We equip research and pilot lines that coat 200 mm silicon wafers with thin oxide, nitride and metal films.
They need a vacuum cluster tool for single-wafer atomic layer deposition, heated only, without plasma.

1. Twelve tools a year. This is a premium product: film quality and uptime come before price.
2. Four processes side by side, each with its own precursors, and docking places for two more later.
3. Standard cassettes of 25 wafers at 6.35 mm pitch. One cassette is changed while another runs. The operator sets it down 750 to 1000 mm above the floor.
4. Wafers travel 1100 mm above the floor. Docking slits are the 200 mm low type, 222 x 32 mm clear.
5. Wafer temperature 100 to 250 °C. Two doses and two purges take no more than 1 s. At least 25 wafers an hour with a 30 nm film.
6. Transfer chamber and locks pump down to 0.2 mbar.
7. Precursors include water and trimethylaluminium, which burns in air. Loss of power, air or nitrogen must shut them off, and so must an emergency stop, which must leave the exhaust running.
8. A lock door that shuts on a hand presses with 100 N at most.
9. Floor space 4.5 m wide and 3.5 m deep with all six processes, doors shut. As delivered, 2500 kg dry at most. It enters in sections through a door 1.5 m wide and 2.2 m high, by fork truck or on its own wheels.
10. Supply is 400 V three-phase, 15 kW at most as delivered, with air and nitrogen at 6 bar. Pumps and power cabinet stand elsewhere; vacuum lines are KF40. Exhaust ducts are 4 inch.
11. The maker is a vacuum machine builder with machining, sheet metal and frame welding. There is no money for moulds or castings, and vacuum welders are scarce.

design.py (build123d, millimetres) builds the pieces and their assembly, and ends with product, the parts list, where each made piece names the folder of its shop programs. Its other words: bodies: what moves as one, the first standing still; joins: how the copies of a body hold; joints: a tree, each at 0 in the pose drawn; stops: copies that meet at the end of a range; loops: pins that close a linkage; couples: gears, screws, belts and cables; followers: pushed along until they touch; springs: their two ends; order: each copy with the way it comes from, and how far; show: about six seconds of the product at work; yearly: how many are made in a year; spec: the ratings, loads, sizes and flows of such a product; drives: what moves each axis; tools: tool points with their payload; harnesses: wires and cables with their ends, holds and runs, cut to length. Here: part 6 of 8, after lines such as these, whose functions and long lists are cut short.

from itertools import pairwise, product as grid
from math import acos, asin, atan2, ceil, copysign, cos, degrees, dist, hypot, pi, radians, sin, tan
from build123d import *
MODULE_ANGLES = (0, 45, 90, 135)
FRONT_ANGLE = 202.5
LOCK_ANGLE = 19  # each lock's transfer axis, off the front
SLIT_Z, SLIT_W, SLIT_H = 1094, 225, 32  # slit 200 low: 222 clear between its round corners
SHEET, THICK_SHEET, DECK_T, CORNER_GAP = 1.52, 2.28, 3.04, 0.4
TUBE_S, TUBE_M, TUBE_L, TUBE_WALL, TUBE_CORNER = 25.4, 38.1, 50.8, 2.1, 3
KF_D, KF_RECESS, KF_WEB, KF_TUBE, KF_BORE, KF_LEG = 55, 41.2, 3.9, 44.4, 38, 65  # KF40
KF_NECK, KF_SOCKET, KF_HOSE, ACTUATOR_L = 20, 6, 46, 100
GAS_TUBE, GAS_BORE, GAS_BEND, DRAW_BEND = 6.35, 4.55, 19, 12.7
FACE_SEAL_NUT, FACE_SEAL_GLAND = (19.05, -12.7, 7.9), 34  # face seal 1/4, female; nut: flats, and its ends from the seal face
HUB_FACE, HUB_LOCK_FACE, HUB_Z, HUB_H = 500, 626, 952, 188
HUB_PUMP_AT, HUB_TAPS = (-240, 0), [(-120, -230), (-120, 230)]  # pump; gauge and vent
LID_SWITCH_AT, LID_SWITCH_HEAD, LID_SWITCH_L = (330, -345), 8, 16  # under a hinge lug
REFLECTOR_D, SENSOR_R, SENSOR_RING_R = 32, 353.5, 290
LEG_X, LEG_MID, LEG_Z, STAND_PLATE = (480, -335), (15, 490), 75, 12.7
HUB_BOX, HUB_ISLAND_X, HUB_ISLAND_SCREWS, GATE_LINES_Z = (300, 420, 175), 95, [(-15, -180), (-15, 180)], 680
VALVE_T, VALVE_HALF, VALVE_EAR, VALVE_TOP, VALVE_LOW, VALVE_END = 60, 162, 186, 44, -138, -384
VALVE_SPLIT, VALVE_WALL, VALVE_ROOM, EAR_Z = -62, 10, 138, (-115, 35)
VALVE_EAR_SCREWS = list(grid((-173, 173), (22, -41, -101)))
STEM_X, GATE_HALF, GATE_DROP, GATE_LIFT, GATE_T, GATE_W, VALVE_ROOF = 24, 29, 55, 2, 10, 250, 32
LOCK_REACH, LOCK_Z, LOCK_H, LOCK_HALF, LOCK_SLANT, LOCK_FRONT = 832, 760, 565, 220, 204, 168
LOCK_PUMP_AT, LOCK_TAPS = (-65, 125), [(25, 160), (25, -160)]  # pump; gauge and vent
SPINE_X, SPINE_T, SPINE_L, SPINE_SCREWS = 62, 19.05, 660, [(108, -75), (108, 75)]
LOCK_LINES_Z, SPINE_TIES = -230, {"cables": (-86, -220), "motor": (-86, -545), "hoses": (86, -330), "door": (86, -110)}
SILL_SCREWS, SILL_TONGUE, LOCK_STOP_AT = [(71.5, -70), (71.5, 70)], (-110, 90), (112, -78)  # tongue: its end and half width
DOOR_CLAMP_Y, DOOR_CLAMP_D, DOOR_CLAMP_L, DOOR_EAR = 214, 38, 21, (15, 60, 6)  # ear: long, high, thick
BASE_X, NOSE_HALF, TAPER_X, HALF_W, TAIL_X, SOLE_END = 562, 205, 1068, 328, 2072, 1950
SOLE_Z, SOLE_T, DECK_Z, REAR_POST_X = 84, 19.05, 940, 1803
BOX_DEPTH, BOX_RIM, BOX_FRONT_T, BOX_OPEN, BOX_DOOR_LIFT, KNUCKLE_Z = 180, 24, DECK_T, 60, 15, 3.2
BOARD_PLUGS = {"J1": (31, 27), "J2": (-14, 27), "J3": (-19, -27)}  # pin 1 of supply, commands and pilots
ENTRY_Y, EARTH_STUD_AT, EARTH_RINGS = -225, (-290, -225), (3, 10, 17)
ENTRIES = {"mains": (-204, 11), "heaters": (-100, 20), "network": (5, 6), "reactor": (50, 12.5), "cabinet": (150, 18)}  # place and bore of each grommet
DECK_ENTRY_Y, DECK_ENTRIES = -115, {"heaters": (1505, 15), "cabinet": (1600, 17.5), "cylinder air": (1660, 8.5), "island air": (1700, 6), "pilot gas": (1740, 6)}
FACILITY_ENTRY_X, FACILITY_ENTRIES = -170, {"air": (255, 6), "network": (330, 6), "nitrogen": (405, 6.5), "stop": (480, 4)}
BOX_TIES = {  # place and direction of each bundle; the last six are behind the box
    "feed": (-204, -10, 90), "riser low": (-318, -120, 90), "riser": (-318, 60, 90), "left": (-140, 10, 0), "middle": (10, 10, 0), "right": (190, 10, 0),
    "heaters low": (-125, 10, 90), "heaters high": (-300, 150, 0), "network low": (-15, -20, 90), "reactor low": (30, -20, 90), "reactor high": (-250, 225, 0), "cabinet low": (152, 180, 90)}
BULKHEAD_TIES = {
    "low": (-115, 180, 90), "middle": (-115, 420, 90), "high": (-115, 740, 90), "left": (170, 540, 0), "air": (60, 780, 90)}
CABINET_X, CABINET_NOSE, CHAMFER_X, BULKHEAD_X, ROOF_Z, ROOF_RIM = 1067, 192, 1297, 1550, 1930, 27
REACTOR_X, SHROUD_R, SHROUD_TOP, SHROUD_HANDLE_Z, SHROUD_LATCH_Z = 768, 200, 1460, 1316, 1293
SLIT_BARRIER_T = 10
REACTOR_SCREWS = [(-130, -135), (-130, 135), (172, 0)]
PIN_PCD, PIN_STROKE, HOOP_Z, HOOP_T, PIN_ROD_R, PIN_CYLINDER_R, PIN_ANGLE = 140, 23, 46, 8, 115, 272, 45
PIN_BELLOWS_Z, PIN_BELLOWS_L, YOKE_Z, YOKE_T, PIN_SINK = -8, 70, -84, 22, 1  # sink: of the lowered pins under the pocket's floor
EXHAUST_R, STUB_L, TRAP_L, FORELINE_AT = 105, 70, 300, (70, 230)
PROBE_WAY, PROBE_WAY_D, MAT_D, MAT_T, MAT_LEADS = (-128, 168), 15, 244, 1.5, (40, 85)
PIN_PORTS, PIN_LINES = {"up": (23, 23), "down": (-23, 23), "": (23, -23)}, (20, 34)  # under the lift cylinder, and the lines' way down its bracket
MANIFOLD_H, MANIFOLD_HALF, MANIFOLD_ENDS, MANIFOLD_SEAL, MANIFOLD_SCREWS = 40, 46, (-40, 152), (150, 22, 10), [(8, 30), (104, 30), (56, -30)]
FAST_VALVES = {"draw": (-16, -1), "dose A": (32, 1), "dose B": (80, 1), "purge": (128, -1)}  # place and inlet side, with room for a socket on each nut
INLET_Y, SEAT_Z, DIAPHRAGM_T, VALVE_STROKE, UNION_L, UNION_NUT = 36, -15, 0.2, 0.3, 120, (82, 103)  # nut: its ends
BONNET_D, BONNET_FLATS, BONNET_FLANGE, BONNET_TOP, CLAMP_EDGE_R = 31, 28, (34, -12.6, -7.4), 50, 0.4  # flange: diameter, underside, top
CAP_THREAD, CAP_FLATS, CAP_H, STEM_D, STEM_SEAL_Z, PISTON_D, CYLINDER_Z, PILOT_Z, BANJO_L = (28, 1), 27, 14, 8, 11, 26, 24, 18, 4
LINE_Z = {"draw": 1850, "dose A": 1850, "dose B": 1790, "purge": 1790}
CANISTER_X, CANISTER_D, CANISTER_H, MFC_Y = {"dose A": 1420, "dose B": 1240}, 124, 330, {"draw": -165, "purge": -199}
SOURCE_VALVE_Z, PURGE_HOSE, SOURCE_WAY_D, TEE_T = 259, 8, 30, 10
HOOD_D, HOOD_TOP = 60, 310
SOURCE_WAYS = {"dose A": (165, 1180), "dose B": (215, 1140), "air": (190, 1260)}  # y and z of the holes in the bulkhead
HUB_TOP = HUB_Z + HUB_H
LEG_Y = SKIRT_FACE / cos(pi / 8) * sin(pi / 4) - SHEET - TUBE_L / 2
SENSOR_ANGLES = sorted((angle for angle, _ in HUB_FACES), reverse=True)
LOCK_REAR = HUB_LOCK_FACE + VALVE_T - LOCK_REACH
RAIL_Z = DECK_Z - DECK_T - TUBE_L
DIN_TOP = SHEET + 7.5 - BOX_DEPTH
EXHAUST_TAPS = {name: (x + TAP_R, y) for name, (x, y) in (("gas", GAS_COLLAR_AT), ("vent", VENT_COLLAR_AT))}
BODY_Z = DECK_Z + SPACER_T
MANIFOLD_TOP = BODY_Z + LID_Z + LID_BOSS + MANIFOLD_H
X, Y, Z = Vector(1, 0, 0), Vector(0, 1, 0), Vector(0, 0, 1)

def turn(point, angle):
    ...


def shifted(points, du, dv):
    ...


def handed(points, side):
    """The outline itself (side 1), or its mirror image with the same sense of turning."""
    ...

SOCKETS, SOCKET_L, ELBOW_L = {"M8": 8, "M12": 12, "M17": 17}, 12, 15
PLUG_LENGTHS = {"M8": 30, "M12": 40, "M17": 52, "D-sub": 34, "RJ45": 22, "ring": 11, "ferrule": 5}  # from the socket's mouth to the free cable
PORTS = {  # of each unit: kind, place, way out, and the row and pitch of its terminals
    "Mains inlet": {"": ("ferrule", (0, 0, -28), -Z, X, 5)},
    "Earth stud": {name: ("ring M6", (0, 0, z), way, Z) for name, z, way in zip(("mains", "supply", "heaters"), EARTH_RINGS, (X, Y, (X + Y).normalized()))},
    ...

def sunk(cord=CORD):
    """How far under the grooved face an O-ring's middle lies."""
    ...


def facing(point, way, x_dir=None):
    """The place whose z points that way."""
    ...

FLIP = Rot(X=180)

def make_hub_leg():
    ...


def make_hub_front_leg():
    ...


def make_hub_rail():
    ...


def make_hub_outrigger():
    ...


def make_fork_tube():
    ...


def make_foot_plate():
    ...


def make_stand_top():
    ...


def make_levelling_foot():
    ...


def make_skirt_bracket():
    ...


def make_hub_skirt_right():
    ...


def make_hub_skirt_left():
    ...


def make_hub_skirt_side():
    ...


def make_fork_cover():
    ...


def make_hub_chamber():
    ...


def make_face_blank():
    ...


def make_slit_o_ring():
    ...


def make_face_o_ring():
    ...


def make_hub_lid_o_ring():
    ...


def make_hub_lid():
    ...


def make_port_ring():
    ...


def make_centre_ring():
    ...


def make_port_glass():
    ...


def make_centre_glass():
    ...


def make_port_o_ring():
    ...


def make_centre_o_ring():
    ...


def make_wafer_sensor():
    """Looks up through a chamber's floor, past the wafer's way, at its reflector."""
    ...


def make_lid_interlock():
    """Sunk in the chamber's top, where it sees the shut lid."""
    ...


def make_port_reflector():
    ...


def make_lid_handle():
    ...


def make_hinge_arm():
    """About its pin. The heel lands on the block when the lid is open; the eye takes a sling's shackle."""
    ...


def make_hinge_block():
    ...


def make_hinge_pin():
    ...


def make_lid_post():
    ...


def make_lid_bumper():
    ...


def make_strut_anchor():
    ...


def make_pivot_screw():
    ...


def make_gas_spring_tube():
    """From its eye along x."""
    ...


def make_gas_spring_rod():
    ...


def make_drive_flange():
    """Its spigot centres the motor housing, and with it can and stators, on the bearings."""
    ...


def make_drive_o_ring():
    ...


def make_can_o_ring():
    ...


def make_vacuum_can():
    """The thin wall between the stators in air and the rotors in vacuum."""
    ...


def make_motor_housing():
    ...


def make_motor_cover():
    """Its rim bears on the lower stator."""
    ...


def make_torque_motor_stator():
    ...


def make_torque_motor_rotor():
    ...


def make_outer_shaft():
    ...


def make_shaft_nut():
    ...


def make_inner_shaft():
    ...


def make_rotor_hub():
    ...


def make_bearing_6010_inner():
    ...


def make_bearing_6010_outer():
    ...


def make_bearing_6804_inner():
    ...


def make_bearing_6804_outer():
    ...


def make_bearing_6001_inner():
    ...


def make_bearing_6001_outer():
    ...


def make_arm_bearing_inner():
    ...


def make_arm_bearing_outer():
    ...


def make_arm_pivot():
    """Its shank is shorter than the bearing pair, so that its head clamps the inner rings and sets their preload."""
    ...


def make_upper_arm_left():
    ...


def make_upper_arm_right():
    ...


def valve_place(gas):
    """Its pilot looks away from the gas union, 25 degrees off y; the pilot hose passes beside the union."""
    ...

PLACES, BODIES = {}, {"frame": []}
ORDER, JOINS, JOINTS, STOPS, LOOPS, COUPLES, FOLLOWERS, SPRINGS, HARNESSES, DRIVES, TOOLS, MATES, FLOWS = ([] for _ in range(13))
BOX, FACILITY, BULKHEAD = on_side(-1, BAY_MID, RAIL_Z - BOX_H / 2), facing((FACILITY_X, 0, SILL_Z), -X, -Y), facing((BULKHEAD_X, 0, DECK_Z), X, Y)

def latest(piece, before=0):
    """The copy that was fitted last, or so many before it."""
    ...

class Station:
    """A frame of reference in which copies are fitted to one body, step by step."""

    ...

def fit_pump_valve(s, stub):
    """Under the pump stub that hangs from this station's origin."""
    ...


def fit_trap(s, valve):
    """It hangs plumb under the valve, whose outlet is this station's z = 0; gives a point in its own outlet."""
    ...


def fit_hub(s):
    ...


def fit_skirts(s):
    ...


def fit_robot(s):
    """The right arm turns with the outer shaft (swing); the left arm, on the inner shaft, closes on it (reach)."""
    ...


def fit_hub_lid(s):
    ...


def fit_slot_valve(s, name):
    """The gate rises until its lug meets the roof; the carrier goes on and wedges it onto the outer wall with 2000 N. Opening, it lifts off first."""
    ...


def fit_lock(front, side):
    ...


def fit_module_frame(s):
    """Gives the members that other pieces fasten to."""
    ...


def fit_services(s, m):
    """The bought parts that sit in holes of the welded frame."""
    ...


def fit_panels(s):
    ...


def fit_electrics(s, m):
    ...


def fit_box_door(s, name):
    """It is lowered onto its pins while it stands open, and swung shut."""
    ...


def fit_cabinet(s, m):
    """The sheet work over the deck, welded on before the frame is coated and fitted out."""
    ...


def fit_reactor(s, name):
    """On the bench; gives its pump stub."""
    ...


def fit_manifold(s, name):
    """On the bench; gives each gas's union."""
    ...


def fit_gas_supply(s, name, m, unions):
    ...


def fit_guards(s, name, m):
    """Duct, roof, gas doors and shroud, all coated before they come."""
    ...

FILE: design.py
# ======== Wiring and hoses ========
class Harness:
    """Ends are ports of the copies fitted last. Points are in the station's frame, and each run is cut to the length of its way."""

    def __init__(self, s, name, after):
        self.s, self.spots, self.pins = s, {}, {}
        self.entry = {"name": name, "after": after, "ends": {}, "holds": {}, "runs": [], "wires": [], "cables": []}
        HARNESSES.append(self.entry)

    def add(self, kind, name, spot, entry):
        self.entry[kind].setdefault(name, entry)
        self.spots[name] = spot
        return name

    def end(self, piece, port="", before=0, **more):
        (by, at, out, *row), unit = PORTS[piece][port], Station(PLACES[piece][-1 - before])
        entry = {"on": latest(piece, before), "by": by, "at": unit.point(*at), "out": unit.way(out), **dict(zip(("row", "pitch"), [*map(unit.way, row[:1]), *row[1:]])), **more}
        if by == "ferrule":
            entry["fitted_in_place"] = True  # crimped at the terminal, after threading
        free = Vector(unit.point(*Vector(at) + out * PLUG_LENGTHS.get(by.split()[0], 0))) + Vector(more.get("exit", (0, 0))) * ELBOW_L
        return self.add("ends", f"{entry['on']} {port}".strip(), tuple(free), entry)

    def board(self, plug, **more):
        spot = Station(PLACES["Valve driver board"][-1]).point(*BOARD_PLUGS[plug], 20)
        return self.add("ends", plug, spot, {"board": latest("Valve driver board"), "ref": plug, **more})

    def outside(self, x, y):
        """Where a line comes up through the floor."""
        at = [*self.s.point(x, y, 0)[:2], 0]
        return self.add("ends", "facility", at, {"by": "open", "at": at, "out": [0, 0, 1], "fitted_in_place": True})

    def capped(self, name, at):
        """An insulated closed-end cap, crimped on one wire alone."""
        return self.add("ends", name, self.s.point(*at), {"by": "splice", "at": self.s.point(*at), "along": self.s.way(Z)})

    def stripped(self, at, along):
        return self.add("ends", "jacket end", self.s.point(*at), {"by": "strip", "at": self.s.point(*at), "along": self.s.way(along)})

    def hold(self, at, along, s=None, **by):
        """By a tie or a grommet; by neither, it is a breakout."""
        s = s or self.s
        return self.add("holds", f"hold {len(self.entry['holds']) + 1}", s.point(*at), {**by, "at": s.point(*at), "along": s.way(along)})

    def bridge(self, s, piece, tie, z):
        """A tie through a pair of holes in a sheet."""
        return self.hold((*tie[:2], z), Vector(turn((1, 0), tie[2])), s, tie=latest(piece))

    def run(self, *way, **more):
        """Through ends, holds and points in turn."""
        way = [self.hold(**item) if isinstance(item, dict) else item for item in way]
        via, points = [way[0]], [self.spots[way[0]]]
        for item in way[1:]:
            points.append(self.spots[item] if isinstance(item, str) else self.s.point(*item))
            if isinstance(item, str):
                via += [round(sum(dist(a, b) for a, b in pairwise(points)) * SLACK), *points[1:-1], item]
                points = points[-1:]
        self.entry["runs"].append({"via": via, **more})

    def trunk(self, *way):
        self.run(*way, cover="ties")

    def pin(self, end):
        self.pins[end] = self.pins.get(end, 0) + 1
        return str(self.pins[end])

    def wires(self, start, end, nets, size, amps):
        for net in nets:
            self.entry["wires"].append([net, f"{start}.{self.pin(start)}", f"{end}.{self.pin(end)}", f"{size} mm2 {WIRE_COLOURS.get(net, 'blue')}", 0 if net == "PE" else amps])

    def cable(self, kind, start, end, nets, amps=0.1):
        name, d, colours = kind
        cores = [[net, self.pin(start), self.pin(end), colour, 0 if net == "PE" else 0.1 if net.startswith("ENCODER") else amps] for net, colour in zip(nets, colours.split())]
        self.entry["cables"].append({"kind": name, "d": d, "from": start, "to": end, **({"cores": cores} if cores else {})})

    def hose(self, d, start, end, count=1):
        for _ in range(count):
            self.cable((HOSES[d], d, ""), start, end, ())

    def line(self, start, *way, **more):
        """A single run from a port or from a place on the floor, through points, to a port; gives its ends."""
        ends = self.end(*start) if isinstance(start[0], str) else self.outside(*start), self.end(*way[-1])
        self.run(ends[0], *way[:-1], ends[1], **more)
        return ends


SLACK, TIE_PITCH, TIE_OFF, PHASES = 1.005, 145, 75, ["L1", "L2", "L3", "N"]  # ties: apart at most, and off a corner
WIRE_COLOURS = {"PE": "green-yellow", "GND": "white", "LINES": "brown", **{f"{kind}{net}": colour for kind in ("", "FUSED ", "SWITCHED ") for net, colour in zip(PHASES, ("brown", "black", "grey", "blue"))}}
MAINS_CABLE, HEATER_CABLE = ("5x2.5 cable 600 V", 10.6, "brown black grey blue green-yellow"), ("3x1 silicone cable", 6.3, "brown blue green-yellow")
SENSOR_CABLE, VALVE_CABLE = ("4x0.25 screened cable", 5.3, "brown white blue black"), ("5x0.25 cable", 5, "brown white blue black grey")
TRACE_CABLE = ("2x1 PTFE heating cable, self-limiting at 110 C, 230 V 100 W, double insulated, with thermal fuse and cold lead", 5, "brown blue")
CHUCK_CABLE = ("4x0.22 PTFE cable, one type K pair and one copper pair", 5.3, "green white blue black")
SWITCH_CABLE, PAIR, PROBE_CABLE = ("4x0.25 cable", 4.6, "brown white blue black"), ("2x0.25 PTFE cable", 3.6, "brown blue"), ("2x0.22 PTFE type K cable", 3.2, "green white")
HOT_SWITCH_CABLE = ("4x0.25 PTFE cable with a plug for 150 C", *SWITCH_CABLE[1:])
MONITOR_CABLE = ("6x0.25 screened cable", 5.9, "white brown green yellow grey pink")
MOTOR_CABLE = ("12x0.34 screened cable", 7, "brown black grey blue green-yellow red white yellow green pink violet orange")
NETWORK_CABLE, BUS_CABLE = ("Cat6", 6, ""), ("4x0.14 cable", 3, "brown white blue black")
ENCODER, BUS = [f"ENCODER {net}" for net in ("+5V", "0V", "DATA+", "DATA-")], ["L+", "CAN HIGH", "GND", "CAN LOW"]
STOP_LOOP = ["STOP OUT", "STOP BACK"]
HOSES = {4: "PFA hose 4x2", 6: "PU hose 6x4", 6.35: "PFA hose 6.35x4", PURGE_HOSE: "corrugated stainless gas hose, face seal 1/4 ends",
         KF_HOSE: "corrugated stainless vacuum hose, KF40 ends with rings and clamps"}


def lay_hose(s, name, after, d, *way, count=1):
    h = Harness(s, name, after)
    h.hose(d, *h.line(*way, **({"cover": "grey braid"} if count > 1 else {})), count)


def lay_cable(s, name, after, kind, nets, amps, *way, **more):
    h = Harness(s, name, after)
    h.cable(kind, *h.line(*way, **more), nets, amps)


def facility_way(entry, out=0):
    return tuple((FACILITY * Pos(FACILITY_ENTRY_X, FACILITY_ENTRIES[entry][0], -SHEET - out)).position)


def facility_grommet(entry):
    return {"at": facility_way(entry), "along": X, "by": latest("Facility entry")}


def deck_way(entry, z):
    return DECK_ENTRIES[entry][0], DECK_ENTRY_Y, z


def deck_grommet(entry):
    return {"at": deck_way(entry, DECK_Z - DECK_T), "along": Z, "by": latest("Deck entry")}


def mount(piece, at, along, before=0):
    """A self-adhesive tie mount."""
    return {"at": at, "along": along, "by": "glue", "on": latest(piece, before)}


def glass_tape(piece, at, along, before=0):
    """A hold on a hot piece; it bears 200 C."""
    return {**mount(piece, at, along, before), "by": "tape"}


def under_deck(x, y, along, d):
    return mount("Deck", (x, y, DECK_Z - DECK_T - d / 2), along)


def in_lift_bracket(x, y, z):
    return (*shifted([turn((PIN_CYLINDER_R + x, y), PIN_ANGLE)], REACTOR_X, 0)[0], z)


def from_floor(entry):
    """Up behind the sole plate, and in through the facility bulkhead."""
    _, y, z = facility_way(entry)
    x = SOLE_END + z / 8
    return (x, y), (x, y, z - 80), facility_way(entry, 90), facility_grommet(entry)


def box_entry(h, entry):
    """The tie behind the electric box from which a bundle goes down to its grommet; gives both."""
    box, (x, bore) = h.s.at(BOX), ENTRIES[entry]
    tie = h.bridge(box, "Electric box", BOX_TIES[f"{entry} low"], -BOX_DEPTH - bore / 2 - 1)
    grommet = h.hold((x, ENTRY_Y, SHEET - BOX_DEPTH), Z, box, by=latest("Cable entry"))
    h.trunk(tie, in_box(x, ENTRY_Y + 100, -BOX_DEPTH - 70), in_box(x, ENTRY_Y + 10, -BOX_DEPTH - 70), grommet)
    return tie, grommet


def in_box(*point):
    return tuple((BOX * Pos(*point)).position)


def along_line(gas, y, **by):
    """The holds and corners of a bundle that follows a gas line at that y, from the shroud's top to its canister or the bulkhead."""
    x, z = REACTOR_X + FAST_VALVES[gas][0], LINE_Z[gas]
    end = [(CANISTER_X[gas], z), (CANISTER_X[gas], DECK_Z + HOOD_TOP + 30 - TIE_OFF)] if gas in CANISTER_X else [(BULKHEAD_X, z)]
    way = []
    for a, b in pairwise(Vector(u, y, v) for u, v in ((x, SHROUD_TOP - TIE_OFF), (x, z), *end)):
        along, length = (b - a).normalized(), (b - a).length - 2 * TIE_OFF
        gaps = ceil(length / TIE_PITCH)
        way += [tuple(a + (along - way[-1]["along"]) * 12)] if way else []
        way += [{"at": tuple(a + along * (TIE_OFF + length * k / gaps)), "along": along, **by} for k in range(gaps + 1)]
    return way


def down_union(gas):
    """The heating cable's holds on a gas union: on its nut, and on the tube under it."""
    x, before = REACTOR_X + FAST_VALVES[gas][0], list(FAST_VALVES)[::-1].index(gas)
    return [glass_tape("Gas union", (x, INLET_Y + (d + TRACE_CABLE[1]) / 2, MANIFOLD_TOP + z), Z, before) for d, z in ((FACE_SEAL_NUT[0], UNION_NUT[0] + 4), (GAS_TUBE, 36))]


def wire_heaters(s, name, after, landed):
    """Gives the zones' commands. One heating cable follows line A to the manifold and line B back."""
    h = Harness(s, f"{name} heaters", after)
    relays, (low, grommet) = h.end("Heater relays", "out", after=landed), box_entry(h, "heaters")
    high, fork = h.bridge(s.at(BOX), "Electric box", BOX_TIES["heaters high"], -BOX_DEPTH - 8), h.hold((900, -140, 760), X)
    deck, branch = h.hold(**deck_grommet("heaters")), h.hold(deck_way("heaters", DECK_Z + 50), Z)
    h.run(grommet, in_box(ENTRIES["heaters"][0], ENTRY_Y + 12, DIN_TOP + 48), relays)
    h.trunk(fork, high, (1290, -138, 750), low)
    h.trunk(branch, deck, (1490, -118, 840), (1340, -135, 730), low)
    (turning, *out, start), back = (along_line(gas, INLET_Y + (GAS_TUBE + d) / 2, by="tape", on=latest(f"Precursor line {gas[-1]}"))  # glass tape
                                    for gas, d in (("dose A", HEATER_CABLE[1] + TRACE_CABLE[1]), ("dose B", TRACE_CABLE[1])))
    turning = h.hold(**turning)
    h.trunk(branch, (1502, -100, 1130), (1485, -20, 1225), (1458, 36, 1252), (1430, 49, 1262), start, *out[::-1], turning)
    zones = [("CHUCK", 6.5, h.end("Chuck heater"), (775, -20, 790), (820, -120, 760), fork),
             ("WALL LEFT", 1.7, h.end("Wall heater"), (728, 160, 850), (735, 20, 760), (825, -120, 745), fork),
             ("WALL RIGHT", 1.7, h.end("Wall heater", before=1), (730, -168, 850), (790, -160, 770), fork),
             ("LID", 1.3, h.end("Lid heater"), (806, 82, 1290), (802, 50, 1375), turning)]
    zones += [(f"JACKET {gas[-1]}", 0.7, h.end("Canister", before=1 - k), (x + 12, -95, 1060), (1490, -115, 1045), branch) for k, (gas, x) in enumerate(CANISTER_X.items())]
    for zone, amps, heater, *way in zones:
        h.run(heater, *way, **({"cover": "sleeve"} if zone.startswith("WALL") else {}))  # a glass sleeve where it passes the deck
        h.cable(HEATER_CABLE, heater, relays, [zone, "SWITCHED N", "PE"], amps)
    x, y, z = back[-1]["at"]
    tip = h.stripped((x, y, z), -Z)
    h.run(turning, *down_union("dose A"), (805, 45, 1220), (824, 48, 1210), (843, 45, 1220), *down_union("dose B")[::-1],
          *back[:-1], {**back[-1], "at": (x, y, z + 25)}, tip)
    h.cable(TRACE_CABLE, tip, relays, ["LINES", "SWITCHED N"], 0.4)
    for net, side in (("LINES", 1), ("SWITCHED N", -1)):  # the end seal: the bus wires are capped apart, and current passes only through the heating core between them
        cap = h.capped(f"{net.lower()} end cap", (x + side * 6, y + 8, z - 20))
        h.run(tip, cap)
        h.wires(tip, cap, [net], 1, 0)
    return [f"HEAT {zone}" for zone, *_ in zones] + ["HEAT LINES"]


def wire_reactor(s, name, after, landed):
    """Gives the signals that go on to the controller."""
    h = Harness(s, f"{name} reactor", after)
    strip, (low, grommet) = h.end("Terminal strip", "reactor", after=landed), box_entry(h, "reactor")
    high, fork = h.bridge(s.at(BOX), "Electric box", BOX_TIES["reactor high"], -BOX_DEPTH - 7), h.hold((1040, -141, 849), X)
    probe = shifted([PROBE_WAY], REACTOR_X, 0)[0]
    h.trunk(grommet, in_box(54, -215, -100), in_box(74, -135, -85), strip)
    h.trunk(fork, high, (1400, -138, 835), (1474, -138, 720), low)
    units = [(CHUCK_CABLE, ["CHUCK TC+", "CHUCK TC-", "LOOP 5", "LOOP BACK"], h.end("Chuck heater", "sensors"), (790, -55, 920), (900, -110, 880), fork),
             (SENSOR_CABLE, ["L+", "VACUUM+", "GND", "VACUUM-"], h.end("Reactor gauge"), (775, -105, 695), (865, -108, 690), (950, -112, 790), (985, -135, 845), fork),
             (PROBE_CABLE, ["WALL TC+", "WALL TC-"], h.end("Wall probe"), (634, 164, 1126), (*probe, 1105), (*probe, 915), (630, 130, 890),
              mount("Nose rail", (BASE_X + TUBE_M + PROBE_CABLE[1] / 2, 0, 905), Y), (635, -115, 900), (760, -142, 900), (900, -142, 875), fork),
             (HOT_SWITCH_CABLE, ["L+", "PINS UP", "GND", "PINS DOWN"], h.end("Lift cylinder case"), glass_tape("Lift bracket", in_lift_bracket(PIN_LINES[0], -39.7, 990), Z),
              in_lift_bracket(PIN_LINES[0], -39, 915), (1005, 145, 895), under_deck(1005, 20, Y, SWITCH_CABLE[1]), (995, -100, 885), fork),
             (SWITCH_CABLE, ["L+", "AIR HIGH", "GND", "AIR LOW"], h.end("Pressure switch"), (1525, 150, 440), (1490, -30, 690), (1480, -125, 680), low)]
    for kind, nets, unit, *way in units:
        h.run(unit, *way)
        h.cable(kind, unit, strip, nets)
    return [net for _, nets, *_ in units for net in nets]


def wire_network(s, name, after, landed):
    h = Harness(s, f"{name} network", after)
    (floor, *way), (low, grommet) = from_floor("network"), box_entry(h, "network")
    host, controller = h.outside(*floor), h.end("Controller", "network", after=landed, fitted_in_place=True)
    h.run(host, *way, (1750, 155, 435), (1520, -50, 640), (1440, -125, 680), low)
    h.run(grommet, in_box(8, -212, -138), in_box(25, -120, DIN_TOP + 40), controller)
    h.cable(NETWORK_CABLE, host, controller, ())


def wire_cabinet(s, name, after, landed):
    """Gives the signals that go on to the controller."""
    h = Harness(s, f"{name} cabinet", after)
    strip, (box, grommet) = h.end("Terminal strip", "cabinet", after=landed), box_entry(h, "cabinet")
    low, middle, high, left = (h.bridge(s.at(BULKHEAD), "Cabinet shell", BULKHEAD_TIES[k], z) for k, z in (("low", 10), ("middle", 10), ("high", 7), ("left", 6)))
    first, *ties = along_line("purge", 8 - INLET_Y, tie=latest("Purge gas line"))
    first = h.hold(**first)
    h.trunk(grommet, in_box(154, -215, -100), in_box(184, -135, -85), strip)
    h.trunk(first, *ties, (1560, 10 - INLET_Y, 1785), (1595, 8 - INLET_Y, 1765), (1590, -100, 1745), high, middle, low, deck_grommet("cabinet"), box)
    for k, gas in enumerate(FAST_VALVES, 1):
        along, side = FAST_VALVES[gas]
        pilot = h.end("Pilot valve", before=len(FAST_VALVES) - k)
        h.run(pilot, (REACTOR_X + along + side * 18, -side * 36, 1290), (REACTOR_X + along / 2 + 62, -12, 1390), first)
        h.cable(PAIR, pilot, strip, ["+24V", f"OUT{k}"])
    units = [(SENSOR_CABLE, ["L+", f"{gas.upper()} SET", "GND", f"{gas.upper()} FLOW"], h.end("Flow controller", before=1 - k, keyed="label"),
              (1745, MFC_Y[gas] + 10, LINE_Z[gas] - 5), (1740, -105, 1765), (1590, -115, 1755), high) for k, gas in enumerate(("purge", "draw"))]
    units += [(PROBE_CABLE, ["LID TC+", "LID TC-"], h.end("Lid heater", "sensor"), (812, -80, 1300), (865, -30, 1400), first),
              (PAIR, ["LOOP OUT", "LOOP 1"], h.end("Stop button"), (1970, 10, 900), facility_way("stop", 60), facility_grommet("stop"), (1770, 165, 595), (1750, -120, 790),
               (1690, -138, 870), (1615, -138, 865), box),
              (BUS_CABLE, ["LOOP 1", "LOOP 2", "GND", "UNLOCK LEFT"], h.end("Door interlock", before=1), (1630, 262, 1445), (1570, 225, 1478), left),
              (BUS_CABLE, ["LOOP 2", "LOOP 3", "GND", "UNLOCK RIGHT"], h.end("Door interlock"), (1630, -255, 1432), (1568, -135, 1415), middle),
              (MONITOR_CABLE, ["L+", "GAS EXHAUST", "GND", "VENT EXHAUST", "LOOP 3", "LOOP 4"], h.end("Exhaust monitor"), (1930, 160, 1520), (1700, 245, 1500), (1575, 250, 1485), left),
              (BUS_CABLE, ["L+", "LOOP 4", "GND", "LOOP 5"], h.end("Flame detector", keyed="label"), (1665, -10, 1355), (1630, -80, 1430), (1570, -108, 1420), middle),
              (VALVE_CABLE, ["L+", "VALVE POWER", "GND", *BUS[1::2]], h.end("Valve island"), (1750, 288, 1400), (1580, 245, 1475), left)]
    h.trunk(left, (1560, -90, 1460), middle)
    for kind, nets, unit, *way in units:
        h.run(unit, *way)
        h.cable(kind, unit, strip, nets, 0.2)
    return [net for _, nets, *_ in units for net in nets]


def pipe_module(s, name, after):
    """Air: facility > regulator > manifold > valve island > lift cylinder and pump valve. Nitrogen: facility > regulator, and from its inlet
    to the island's second zone > fast valves, so that a cracked diaphragm lets only inert gas into a precursor."""
    lay_hose(s, f"{name} pilot gas", after, 6, ("Regulator", "branch", 1), (1680, 222, 440), (1735, 130, 440), (1740, -105, 470),
             mount("Electric box", (1740, BOX_DEPTH - HALF_W + 3, 620), Z), deck_grommet("pilot gas"), (1755, -100, 1020), (1960, 292, 1180), ("Valve island", "pilot gas"))
    lay_hose(s, f"{name} nitrogen", after, 6.35, *from_floor("nitrogen"), (1690, 175, 509), ("Regulator", "in", 1))
    lay_hose(s, f"{name} air", after, 6, *from_floor("air"), (1690, 175, 358), ("Regulator", "in"))
    lay_hose(s, f"{name} regulated air", after, 6, ("Regulator", "out"), (1665, 225, 415), (1625, 190, 400), (1608, 195, 270), ("Air manifold", "in"))
    lay_hose(s, f"{name} gauge air", after, 4, ("Air manifold", "gauge"), (1590, 232, 275), (1600, 228, 430), ("Pressure gauge",))
    lay_hose(s, f"{name} switch air", after, 4, ("Air manifold", "switch"), (1575, 235, 262), (1535, 238, 390), ("Pressure switch", "air"))
    lay_hose(s, f"{name} island air", after, 6, ("Air manifold", "island"), (1605, 190, 240), (1700, -105, 420),
             mount("Electric box", (1700, BOX_DEPTH - HALF_W + 3, 620), Z), deck_grommet("island air"), (1715, -100, 1020), (1950, 275, 1190), ("Valve island", "in"))
    (y, z), x = FORELINE_AT, REACTOR_X + EXHAUST_R
    lay_hose(s, f"{name} foreline", after, KF_HOSE, (2020, y), (2010, y, 90), (1955, y, z - 55), (1850, y, z - 3), (1700, y, z), (x + 230, 20, z), (x + 65, 5, z + 65), (x + 5, 0, z + 180),
             ("Foreline trap",))
    h = Harness(s, f"{name} cylinder air", after)
    island, fork = h.end("Valve island", "out"), h.hold(**under_deck(1200, 190, X, 8.3))
    bracket = h.hold(**glass_tape("Lift bracket", in_lift_bracket(PIN_LINES[0], 38, 990), Z))
    h.trunk(island, (1915, 275, 1210), (1675, -100, 1050), deck_grommet("cylinder air"), (1655, -105, 885), (1600, -30, 885), under_deck(1450, 100, X, 8.3), fork)
    h.trunk(fork, (1060, 215, 870), (975, 232, 850), in_lift_bracket(PIN_LINES[0], 38, 890), bracket)
    for unit, *way in ((h.end("Lift cylinder case", "up"), bracket), (h.end("Lift cylinder case", "down"), in_lift_bracket(-20, 24, 1080), in_lift_bracket(16, 37, 1020), bracket),
                       (h.end("Roughing valve"), (930, 10, 735), (965, 60, 725), (1050, 150, 800), (1130, 185, 915), fork)):
        h.run(unit, *way)
        h.hose(4, unit, island)
    h = Harness(s, f"{name} pilot hoses", after)
    first, *ties = along_line("draw", 8.5 - INLET_Y, tie=latest("Draw gas line"))
    island, first = h.end("Valve island", "pilots"), h.hold(**first)
    h.trunk(first, *ties, (1595, -18, LINE_Z["draw"]), (1580, 55, 1790), h.bridge(s.at(BULKHEAD), "Cabinet shell", BULKHEAD_TIES["air"], 5.5),
            (1580, 70, 1640), (1900, 230, 1480), (1934, 288, 1445), island)
    for k, (along, side) in enumerate(FAST_VALVES.values(), 1):
        bonnet = h.end("Valve bonnet", before=len(FAST_VALVES) - k)
        h.run(bonnet, (REACTOR_X + along - side * 18, side * 38, 1231), (REACTOR_X + along - side * 20, side * 36, 1310), (REACTOR_X + along / 2 - 8, -2, 1390), first)
        h.hose(4, bonnet, island)


def pipe_sources(s, name, after):
    """Each canister has its own purge gas hose, and air for its outlet and purge valves."""
    h, (y, z) = Harness(s, f"{name} source air", after), SOURCE_WAYS["air"]
    island, fork = h.end("Valve island", "sources"), h.hold((BULKHEAD_X - 40, y, z), X)
    h.run(island, (1760, 270, z + 30), (1700, y + 8, z), (1600, y, z), fork, cover="grey braid")
    for before, (gas, x) in zip((1, 0), CANISTER_X.items()):
        for port in ("outlet air", "purge air"):
            valve, along = h.end("Canister", port, before), x + PORTS["Canister"][port][1][0]
            h.run(valve, (along, 110, DECK_Z + SOURCE_VALVE_Z + 5), (along + 20, y - 10, z - 10), fork)
            h.hose(4, valve, island)
        way = SOURCE_WAYS[gas]
        lay_hose(s, f"{name} {gas} purge", after, PURGE_HOSE, ("Purge tee", gas), (BULKHEAD_X + 20, *way), (x + 50, *way), (x, way[0] - 45, way[1]), ("Canister", "purge gas", before))


def pipe_exhaust_taps(s, name, after):
    """From the monitor to the collars, laid through the access opening once the roof is on."""
    z = ROOF_Z - THICK_SHEET - 5
    (gas_x, gas_y), (vent_x, vent_y) = EXHAUST_TAPS.values()
    lay_hose(s, f"{name} gas exhaust tap", after, 4, ("Exhaust monitor", "gas"), (1962, 215, 1660), (1930, -30, 1880), mount("Roof", (1800, -90, z), X), mount("Roof", (1600, -22, z), X),
             (1520, -24, z - 6), (1470, -70, z - 50), (gas_x + 12, gas_y + 12, z - 50), ("Roof", "gas"))
    lay_hose(s, f"{name} vent exhaust tap", after, 4, ("Exhaust monitor", "vent"), (1922, 215, 1655), (vent_x + 5, vent_y + 15, z - 90), ("Roof", "vent"))


def wire_mains(s, name, after, landed):
    """In the box. Inlet > main breaker > contactor > heater relays; main breaker > power supply."""
    def tie(h, place):
        return h.bridge(s, "Electric box", BOX_TIES[place], SHEET + 5 - BOX_DEPTH)

    x = ENTRIES["mains"][0]
    h = Harness(s, f"{name} mains", after)
    inlet, jacket, breaker, earth = h.end("Mains inlet"), h.stripped((x, ENTRY_Y, -160), Z), h.end("Main breaker", "in", after=landed), h.end("Earth stud", "mains")
    h.run(inlet, (x + 120, ENTRY_Y, -305), (x + 10, ENTRY_Y, -260), h.hold((x, ENTRY_Y, SHEET - BOX_DEPTH), Z, by=latest("Cable entry")), jacket)
    h.trunk(jacket, (x, -210, -135), (x, -120, -165), tie(h, "feed"), (-208, 10, -170), (-236, 42, -149), breaker)
    h.run(jacket, (x - 15, ENTRY_Y, -115), (-255, ENTRY_Y, -168), earth)  # with slack, so that it lets go last
    h.cable(MAINS_CABLE, inlet, jacket, [*PHASES, "PE"], 8)
    h.wires(jacket, breaker, PHASES, 2.5, 8)
    h.wires(jacket, earth, ["PE"], 2.5, 0)
    for title, start, end, nets, way in (
            ("contactor", ("Main breaker", "out"), ("Contactor", "in"), [f"FUSED {net}" for net in PHASES], [(-232, 200, -133), (-178, 200, -133)]),
            ("relay feed", ("Contactor", "out"), ("Heater relays", "in"), [f"SWITCHED {net}" for net in PHASES], [])):
        h = Harness(s, f"{name} {title}", landed)
        h.wires(*h.line(start, *way, end), nets, 2.5, 6.5)
    h = Harness(s, f"{name} relay earth", after)
    earth, relays = h.end("Earth stud", "heaters"), h.end("Heater relays", "earth", after=landed)
    h.run(earth, (-245, -200, -130), (-190, -190, -120), relays)
    h.wires(earth, relays, ["PE"], 2.5, 0)
    h = Harness(s, f"{name} supply feed", after)
    breaker, supply, earth = h.end("Main breaker", "tap", after=landed), h.end("Power supply", "in", after=landed), h.end("Earth stud", "supply")
    h.run(breaker, (-230, 192, -160), (-272, 200, -165), (-310, 180, -170), tie(h, "riser"), tie(h, "riser low"), (-308, -185, -165), (-262, -192, -148), supply)
    h.run(earth, (-280, -195, -165), (-255, -190, -150), supply)
    h.wires(breaker, supply, ["FUSED L3", "FUSED N"], 2.5, 1.2)
    h.wires(earth, supply, ["PE"], 2.5, 0)


def wire_controls(s, name, after, landed, zones, signals):
    """In the box. The safety relay's loop runs through stop button, door interlocks, exhaust monitor, flame detector and the chuck's cut-out;
    it drops the contactor, the pilots and the valve card."""
    h = Harness(s, f"{name} 24 V", after)
    left, middle, right = (h.bridge(s, "Electric box", BOX_TIES[k], SHEET + 5 - BOX_DEPTH) for k in ("left", "middle", "right"))
    supply, strip, coil, relay, controller, heat = (h.end(*port, after=landed) for port in (
        ("Power supply", "out"), ("Terminal strip", "supply"), ("Contactor", "coil"), ("Safety relay",), ("Controller", "supply"), ("Heater relays", "commands")))
    board = h.board("J1", after=landed)
    h.run(supply, (-240, -5, -141), (-190, 5, -150), left, middle, right, (318, 25, -160), (322, 120, -112), (302, 136, -108), board)
    for end, point, tie in ((coil, (-166, 22, -168), left), (relay, (-95, 22, -160), middle), (controller, (-34, 22, -160), middle), (heat, (-52, 2, -158), middle),
                            (strip, (52, -5, -168), middle)):
        h.run(end, point, tie)
    h.wires(supply, strip, ["L+", "GND"], 1.5, 3)
    for start, end, nets, amps in ((strip, controller, ["L+", "GND"], 1.5), (strip, relay, ["L+", "GND", "LOOP OUT", "LOOP BACK"], 0.6), (relay, coil, ["SAFE24"], 0.5),
                                   (strip, coil, ["GND"], 0.5), (relay, controller, ["SAFE24"], 0.4), (coil, board, ["SAFE24", "GND"], 0.4), (controller, heat, [*zones, "GND"], 0.05)):
        h.wires(start, end, nets, 0.5, amps)
    h = Harness(s, f"{name} signals", landed)
    h.wires(*h.line(("Terminal strip", "signals"), ("Controller", "signals")), [net for net in signals if net not in ("L+", "GND") and "LOOP" not in net], 0.25, 0.1)
    channels = range(1, len(FAST_VALVES) + 1)
    for plug, port, nets, way in (("J2", ("Controller", "commands"), [f"IN{k}" for k in channels], [(250, 150, -105), (195, 195, -135)]),
                                  ("J3", ("Terminal strip", "pilots"), [net for k in channels for net in ("+24V", f"OUT{k}")], [(256, 65, -105), (240, -20, -142)])):
        h = Harness(s, f"{name} board {port[1]}", landed)
        h.run(h.board(plug), *way, h.end(*port))
        h.wires(plug, h.end(*port), nets, 0.25, 0.1)


def wire_module(s, name):
    """The field cables and hoses are laid before the covers go on, and landed once the switchgear is in."""
    open_frame, landed = f"@{name} nitrogen line", latest("Valve driver board")
    pipe_module(s, name, open_frame)
    pipe_sources(s, name, open_frame)
    pipe_exhaust_taps(s, name, f"@{name} roof")
    wire_mains(s.at(BOX), name, open_frame, landed)
    wire_network(s, name, open_frame, landed)
    lay_cable(s, f"{name} stop", open_frame, PAIR, STOP_LOOP, 0.1, (SOLE_END + 30, -30), (SOLE_END + 30, -20, RAIL_Z), ("Stop button", "plant"))
    zones = wire_heaters(s, name, open_frame, landed)
    signals = wire_reactor(s, name, open_frame, landed) + wire_cabinet(s, name, open_frame, landed)
    wire_controls(s.at(BOX), name, open_frame, landed, zones, signals)


def wire_hub(s):
    """Mains > controller > robot, gauge, vent valve and valve island; air > valve island > roughing valve > pump."""
    after = latest("Wafer")
    lay_cable(s, "hub mains", after, HEATER_CABLE, ["L1", "N", "PE"], 3, (-260, 100), (-255, 100, 345), ("Hub controller", "mains"))
    lay_cable(s, "hub network", after, NETWORK_CABLE, (), 0, (-260, -100), (-255, -100, 345), ("Hub controller", "network"))
    lay_cable(s, "hub stop", after, SWITCH_CABLE, [*STOP_LOOP, "TORQUE OFF 1", "TORQUE OFF 2"], 0.1, (-260, -160), (-255, -160, 345), ("Hub controller", "stop"))
    lay_cable(s, "hub lid interlock", after, BUS_CABLE, ["L+", "LID SHUT 1", "GND", "LID SHUT 2"], 0.02, ("Lid interlock",), (*LID_SWITCH_AT, HUB_Z - 40), (300, -345, HUB_Z - 40),
              mount("Stand top", (250, -375, HUB_Z - STAND_PLATE - BUS_CABLE[1] / 2), X), (180, -360, 915), (-10, -180, 560), ("Hub controller", "lid"))
    lay_cable(s, "hub island", after, VALVE_CABLE, ["SCREEN", "L+", "GND", *BUS[1::2]], 0.9, ("Hub controller", "island"), (38, -20, 590), (108, -20, 595), ("Hub valve island",))
    lay_hose(s, "hub air", after, 6, (100, -260), (105, -260, 380), (155, -240, 475), ("Hub valve island", "in"))
    lay_hose(s, "hub nitrogen", after, 6.35, (-30, 260), (-30, 255, 600), (-55, 230, 925), ("Vent valve", "gas"))
    lay_hose(s, "hub pump air", after, 4, ("Hub valve island", "hub"), (140, 25, 630), (-130, -70, 665), (-235, -48, 705), ("Roughing valve",))
    lay_hose(s, "hub roughing", after, KF_HOSE, HUB_PUMP_AT, ("Roughing valve", "out"))
    for before, axis, y in ((1, "swing", 90), (0, "reach", 50)):
        h = Harness(s, f"{axis} motor", after)
        ends = h.end("Torque motor stator", before=before), h.end("Hub controller", axis, fitted_in_place=True, keyed="insert turned")
        h.run(ends[0], (*turn((140 + 20 * before, 0), -FRONT_ANGLE), 855 + 10 * before), (-130 - 15 * before, y, 760), (-80, y, 590), ends[1])
        h.cable(MOTOR_CABLE, *ends, ["U", "V", "W", "PTC", "PE", *ENCODER], 2)
    h = Harness(s, "hub vacuum", after)
    controller, fork = h.end("Hub controller", "hub"), h.hold((-15, 35, 600), Z)
    h.trunk(controller, fork)
    for kind, nets, unit, (x, y) in ((SENSOR_CABLE, ["L+", "VACUUM+", "GND", "VACUUM-"], h.end("Vacuum gauge"), HUB_TAPS[0]), (PAIR, ["VENT", "GND"], h.end("Vent valve"), HUB_TAPS[1])):
        h.run(unit, (x + 5, y * 0.95, 745), (-20, 35 + y / 20, 660), fork)
        h.cable(kind, unit, controller, nets)


def wire_wafer_sensors(s):
    """Their leads gather in a ring of mounts under the hub's floor, and go down to the controller together."""
    h, ring = Harness(s, "wafer sensors", latest("Wafer")), []
    controller = h.end("Hub controller", "sensors")
    for k, angle in enumerate(SENSOR_ANGLES, 1):
        at, z = 45 - 45 * k, HUB_Z - 0.6 * BUS_CABLE[1] * k**0.5
        hold, sensor = h.hold(**mount("Hub chamber", (*turn((SENSOR_RING_R, 0), at), z), Vector(turn((0, 1), at)))), h.end("Wafer sensor", before=len(SENSOR_ANGLES) - k)
        h.run(sensor, (*turn((SENSOR_RING_R + 15, 0), angle - 7), HUB_Z - 32), hold)
        h.cable(BUS_CABLE, sensor, controller, ["L+", f"WAFER {k}", "GND"], 0.02)
        if ring:
            h.trunk(ring[-1], *[(*turn((SENSOR_RING_R, 0), at + turned_on), z - 2) for turned_on in (30, 15)], hold)
        ring.append(hold)
    h.trunk(ring[-1], (-175, 232, 935), (-165, 225, 850), (-25, 178, 570), controller)


def wire_gate(s, name, face):
    """On the hub's axis, with x toward the slot valve."""
    after, line = latest("Cap screw M6x45"), f"{name} gate"

    def above(piece):
        return (*tuple((s.frame.inverse() * PLACES[piece][-1] * Pos(PORTS[piece][line][1])).position)[:2], GATE_LINES_Z - 60)

    lay_hose(s, f"{line} air", after, 4, ("Gate cylinder case",), (face + STEM_X, 0, GATE_LINES_Z + 20), (face - 40, 0, GATE_LINES_Z + 5), above("Hub valve island"),
             ("Hub valve island", line), count=2)
    lay_cable(s, f"{line} switches", after, SWITCH_CABLE, ["L+", "OPEN", "GND", "SHUT"], 0.05, ("Gate cylinder case", "switches"), (face + STEM_X + 15, 0, GATE_LINES_Z + 10),
              (face - 40, 0, GATE_LINES_Z - 8), above("Hub controller"), ("Hub controller", line))

def wire_lock(s, name, side):
    """Laid on the bench before the covers go on; the lines go through the skirt and past the hub's front leg."""
    after, docked, back = latest("Lock sill"), latest("Cap screw M8x20"), SPINE_X + SPINE_T
    chamber, floor = (f"Lock {piece} {'right' if side > 0 else 'left'}" for piece in ("chamber", "floor"))

    def in_hub(x, y, z):
        return (*shifted([(x, side * y)], *turn((-LOCK_REACH, 0), side * LOCK_ANGLE))[0], z - LOCK_Z)

    def lead_in(h, z, half):
        """The cable mount on the leg, and the breakout inside the skirt; a braid guards the bundle in the skirt's hole."""
        way = Vector(turn((1, 0), side * LOCK_ANGLE))
        leg = h.hold(in_hub(LEG_X[0], LEG_Y - TUBE_L / 2 - half, LOCK_Z + z + 30), X, by="glue", on=latest("Hub front leg", side > 0), after=docked)
        fork = h.hold(way * (LOCK_REAR + 25) + Z * z, way)
        h.run(leg, in_hub(535, 305, LOCK_Z + z + 20), tuple(way * (LOCK_REAR - 70) + Z * z), fork, cover="grey braid")
        return leg, fork

    def past_pump(z):
        """In the left lock the cables go round the roughing hose."""
        return [(-62, -70, z), (-45, -130, z - 10)] if side > 0 else [(-85, 5, z), (-106, -125, z - 5), (-72, -168, z - 10)]

    h = Harness(s, f"{name} cables", after)
    (leg, fork), (y, z) = lead_in(h, LOCK_LINES_Z - 12, 8), SPINE_TIES["cables"]
    controller, drive_plug = h.end("Hub controller", name, after=docked), h.end("Hub controller", f"{name} elevator", after=docked, keyed="insert turned")
    spine, motor = h.hold((back + 6, y - 8, z), Z, tie=latest("Elevator spine")), h.end("Elevator motor case")
    h.trunk(controller, in_hub(-10, 150, 540), in_hub(70, 290, 550), leg)
    h.run(drive_plug, in_hub(72, 195, 575), in_hub(300, 310, 560), leg)
    h.trunk(fork, *past_pump(-250), (55, -125, -290), (back + 6, -100, -275), spine)
    y, z = SPINE_TIES["motor"]
    h.run(fork, (-65, -25, -255), (-72, -25, -420), *past_pump(-475)[-2:], (70, -120, -485),
          h.hold((back + 3.5, y - 8, z), Z, tie=latest("Elevator spine")), (95, -110, -610), (95, -170, -635), (55, -190, -625), (20, -155, -612), motor)
    h.cable(MOTOR_CABLE, motor, drive_plug, ["A+", "A-", "B+", "B-", "PE", *ENCODER, "BRAKE+", "BRAKE-"], 2)
    units = [(SENSOR_CABLE, ["L+", "VACUUM+", "GND", "VACUUM-"], h.end("Vacuum gauge"), (25, 150, -215), (-10, 65, -265), (-70, 20, -245), fork),
             (PAIR, ["VENT", "GND"], h.end("Vent valve"), (35, -155, -150), (back + 8, -105, -175), spine),
             (BUS_CABLE, ["L+", "TOP", "GND"], h.end("Limit switch"), (120, -75, -125), (back + 10, -92, -180), spine),
             (BUS_CABLE, ["L+", "BOTTOM", "GND"], h.end("Limit switch", before=1), (122, -72, -312), (125, -85, -190), (back + 12, -92, -185), spine),
             (SWITCH_CABLE, ["L+", "DOOR UP", "GND", "DOOR DOWN"], h.end("Door cylinder case"), (back + 12, -88, -158), spine),
             (BUS_CABLE, ["L+", "DOOR SHUT 1", "GND", "DOOR SHUT 2"], h.end("Door safety switch"), (34, -42, -48), (45, -100, -52), (75, -112, -100), (back + 6, -102, -170), spine),
             (BUS_CABLE, ["L+", "SLID OUT", "GND"], h.end("Wafer sensor"), (-82, -side * 70, -50), (-50, -side * 45, -215), fork)]
    if side < 0:
        units.append((PAIR, STOP_LOOP, h.end("Stop button"), (LOCK_STOP_AT[0], -120, -70), (back + 14, -100, -175), spine))
    for kind, nets, unit, *way in units:
        h.run(unit, *way)
        h.cable(kind, unit, controller, nets)

    h = Harness(s, f"{name} air", after)
    (leg, fork), (y, z), island = lead_in(h, LOCK_LINES_Z + 14, 6), SPINE_TIES["hoses"], h.end("Hub valve island", name, after=docked)
    spine = h.hold((back + 4, y + 8, z), Z, tie=latest("Elevator spine"))
    door = h.hold((back + 4, y + 8, SPINE_TIES["door"][1]), Z, tie=latest("Elevator spine"))
    h.trunk(island, in_hub(155, 155, 580), in_hub(330, 315, 578), leg)
    for count, unit, *way in ((2, h.end("Door shifter case"), (151, 28, -380), (120, 62, -412), (back + 8, y + 6, -380), spine, (back + 4, 112, -275), (50, 112, -250), (-20, 72, -232), (-75, 45, -222)),
                              (3, h.end("Door cylinder case", "air"), (back + 16, 85, -58), door, (70, 115, -175), (0, 75, -200), (-70, 20, -212)),
                              (1, h.end("Roughing valve"), (-108, side * 90, -230), (-78, side * 25, -228), (-82, -side * 22, -217))):
        h.run(unit, *way, fork)
        h.hose(4, unit, island, count)
    for before, hand in ((1, 1), (0, -1)):  # the third line to the door cylinder's head is teed there to both clamps
        y, x = hand * DOOR_CLAMP_Y, LOCK_FRONT + 2
        lay_hose(s, f"{name} clamp {2 - before} air", after, 4, ("Door clamp case", "", before), mount(chamber, (x, y, 80), Z), (x, y, 0), (160, hand * 198, -24),
                 (148, hand * 165, -10), mount(floor, (145, hand * 135, -2), Y), (143, hand * 105, -8), (back + 50, hand * 60, -32), ("Door cylinder case", f"clamp {2 - before}"))
    lay_hose(s, f"{name} nitrogen", after, 6.35, (10, -190), (15, -190, -500), (85, -185, -120), (85, -165, -22), ("Vent valve", "gas"))
    lay_hose(s, f"{name} roughing", after, KF_HOSE, *handed([LOCK_PUMP_AT], side), ("Roughing valve", "out"))


# ======== The machine ========
def fit_module(face, name):
    s = face.aside()
    m = fit_module_frame(s)
    fit_cabinet(s, m)
    reactor = s.aside().at(Pos(REACTOR_X, 0, BODY_Z))
    stub = fit_reactor(reactor, name)
    manifold = s.aside().at(Pos(REACTOR_X, 0, MANIFOLD_TOP))
    unions = fit_manifold(manifold, name)
    reactor.bring(f"{name} manifold", manifold)
    reactor.screws("Cap screw M6x45", MANIFOLD_SCREWS, MANIFOLD_TOP - BODY_Z - 7)
    for gas in FAST_VALVES:
        reactor.at(Pos(0, 0, MANIFOLD_TOP - BODY_Z) * valve_place(gas)).put("Pilot valve", facing((0, BONNET_FLATS / 2, PILOT_Z), Y, -X), Y, 60)
    s.put("Reactor spacer", Pos(REACTOR_X, 0, DECK_Z))
    s.bring(f"{name} reactor", reactor, path=[Z * 200, X * -700])
    s.screws("Cap screw M8x50", shifted(REACTOR_SCREWS, REACTOR_X, 0), DECK_Z - DECK_T, -Z, path=[Z * -200, X * 600, Y * 600])
    x = REACTOR_X + EXHAUST_R
    valve = fit_pump_valve(s.at(Pos(x, 0, BODY_Z)), stub)
    outlet = fit_trap(s.at(Pos(x, 0, BODY_Z - STUB_L - KF_WEB - 2 * KF_LEG) * FLIP), valve)
    if not FLOWS:  # the modules are alike
        for gas, (along, side) in FAST_VALVES.items():
            FLOWS.append({"of": "precursor vapour" if gas in CANISTER_X else "nitrogen", "bar": 0.1, "bore": 2, "out": outlet,
                          "in": s.point(REACTOR_X + along, side * INLET_Y, MANIFOLD_TOP + UNION_L - 5),
                          "open": {f"{name} {gas} valve": VALVE_STROKE}, "shut": {f"{name} {gas} valve": 0}})
    yoke = s.on(f"{name} pins").at(Pos(REACTOR_X, 0, BODY_Z + YOKE_Z) * Rot(Z=PIN_ANGLE))
    yoke.put("Lift yoke", Pos(PIN_ROD_R, 0), -Z)
    yoke.screws("Cap screw M6x30", [(PIN_ROD_R, 0), (PIN_CYLINDER_R, 0)], -YOKE_T, -Z)
    fit_services(s, m)
    fit_gas_supply(s, name, m, unions)
    fit_guards(s, name, m)
    fit_panels(s)
    dock = face.at(facing((HUB_FACE + VALVE_T, 0, SLIT_Z), X, Y))
    dock.put("Slit barrier")
    dock.put("Slit O-ring", Pos(0, 0, SLIT_BARRIER_T - sunk()))
    face.bring(name, s, X, 600)
    face.at(Pos(HUB_FACE, 0, SLIT_Z)).screws("Cap screw M8x30", VALVE_EAR_SCREWS, VALVE_T - VALVE_WALL, -X)
    fit_electrics(face.at(BOX), m)
    wire_module(face, name)
    fit_box_door(face.at(BOX), name)


def fit_machine():
    """The hub with its robot, lid and slot valves comes first; locks and modules are built apart and docked to it."""
    front = Station(Rot(Z=FRONT_ANGLE))
    modules = {f"module {k}": Station(Rot(Z=angle)) for k, angle in enumerate(MODULE_ANGLES, 1)}
    fit_hub(front)
    fit_robot(Station(Pos(0, 0, HUB_Z)))
    wire_hub(front)
    wire_wafer_sensors(front)
    fit_hub_lid(front.at(Pos(0, 0, HUB_TOP)))
    fit_skirts(front)
    gates = [(front.at(Rot(Z=side * LOCK_ANGLE)), f"{hand} lock", HUB_LOCK_FACE) for hand, side in (("right", 1), ("left", -1))]
    for s, name, face in gates + [(s, name, HUB_FACE) for name, s in modules.items()]:
        fit_slot_valve(s.at(Pos(face, 0, SLIT_Z)), name)
        wire_gate(s, name, face)
    for side in (1, -1):
        fit_lock(front, side)
    for name, s in modules.items():
        fit_module(s, name)


fit_machine()


def copies(name, piece):
    return [place * piece for place in PLACES[name]]


if __name__ == "__main__":
    assembly = Compound(children=[
        *copies("Hub leg", make_hub_leg()),  # Hub leg
        *copies("Hub front leg", make_hub_front_leg()),  # Hub front leg
        *copies("Hub rail", make_hub_rail()),  # Hub rail
        *copies("Hub outrigger", make_hub_outrigger()),  # Hub outrigger
        *copies("Fork tube", make_fork_tube()),  # Fork tube
        *copies("Foot plate", make_foot_plate()),  # Foot plate
        *copies("Stand top", make_stand_top()),  # Stand top
        *copies("Levelling foot", make_levelling_foot()),  # Levelling foot
        *copies("Skirt bracket", make_skirt_bracket()),  # Skirt bracket
        *copies("Hub skirt right", make_hub_skirt_right()),  # Hub skirt right
        *copies("Hub skirt left", make_hub_skirt_left()),  # Hub skirt left
        *copies("Hub skirt side", make_hub_skirt_side()),  # Hub skirt side
        *copies("Fork cover", make_fork_cover()),  # Fork cover
        *copies("Hub chamber", make_hub_chamber()),  # Hub chamber
        *copies("Face blank", make_face_blank()),  # Face blank
        *copies("Slit O-ring", make_slit_o_ring()),  # Slit O-ring
        *copies("Face O-ring", make_face_o_ring()),  # Face O-ring
        *copies("Hub lid O-ring", make_hub_lid_o_ring()),  # Hub lid O-ring
        *copies("Hub lid", make_hub_lid()),  # Hub lid
        *copies("Port ring", make_port_ring()),  # Port ring
        *copies("Centre ring", make_centre_ring()),  # Centre ring
        *copies("Port glass", make_port_glass()),  # Port glass
        *copies("Centre glass", make_centre_glass()),  # Centre glass
        *copies("Port O-ring", make_port_o_ring()),  # Port O-ring
        *copies("Centre O-ring", make_centre_o_ring()),  # Centre O-ring
        *copies("Wafer sensor", make_wafer_sensor()),  # Wafer sensor
        *copies("Lid interlock", make_lid_interlock()),  # Lid interlock
        *copies("Port reflector", make_port_reflector()),  # Port reflector
        *copies("Lid handle", make_lid_handle()),  # Lid handle
        *copies("Hinge arm", make_hinge_arm()),  # Hinge arm
        *copies("Hinge block", make_hinge_block()),  # Hinge block
        *copies("Hinge pin", make_hinge_pin()),  # Hinge pin
        *copies("Lid post", make_lid_post()),  # Lid post
        *copies("Lid bumper", make_lid_bumper()),  # Lid bumper
        *copies("Strut anchor", make_strut_anchor()),  # Strut anchor
        *copies("Pivot screw", make_pivot_screw()),  # Pivot screw
        *copies("Gas spring tube", make_gas_spring_tube()),  # Gas spring tube
        *copies("Gas spring rod", make_gas_spring_rod()),  # Gas spring rod
        *copies("Drive flange", make_drive_flange()),  # Drive flange
        *copies("Drive O-ring", make_drive_o_ring()),  # Drive O-ring
        *copies("Can O-ring", make_can_o_ring()),  # Can O-ring
        *copies("Vacuum can", make_vacuum_can()),  # Vacuum can
        *copies("Motor housing", make_motor_housing()),  # Motor housing
        *copies("Motor cover", make_motor_cover()),  # Motor cover
        *copies("Torque motor stator", make_torque_motor_stator()),  # Torque motor stator
        *copies("Torque motor rotor", make_torque_motor_rotor()),  # Torque motor rotor
        *copies("Outer shaft", make_outer_shaft()),  # Outer shaft
        *copies("Shaft nut", make_shaft_nut()),  # Shaft nut
        *copies("Inner shaft", make_inner_shaft()),  # Inner shaft
        *copies("Rotor hub", make_rotor_hub()),  # Rotor hub
        *copies("Bearing 6010 inner", make_bearing_6010_inner()),  # Bearing 6010 inner
        *copies("Bearing 6010 outer", make_bearing_6010_outer()),  # Bearing 6010 outer
        *copies("Bearing 6804 inner", make_bearing_6804_inner()),  # Bearing 6804 inner
        *copies("Bearing 6804 outer", make_bearing_6804_outer()),  # Bearing 6804 outer
        *copies("Bearing 6001 inner", make_bearing_6001_inner()),  # Bearing 6001 inner
        *copies("Bearing 6001 outer", make_bearing_6001_outer()),  # Bearing 6001 outer
        *copies("Arm bearing inner", make_arm_bearing_inner()),  # Arm bearing inner
        *copies("Arm bearing outer", make_arm_bearing_outer()),  # Arm bearing outer
        *copies("Arm pivot", make_arm_pivot()),  # Arm pivot
        *copies("Upper arm left", make_upper_arm_left()),  # Upper arm left
        *copies("Upper arm right", make_upper_arm_right()),  # Upper arm right
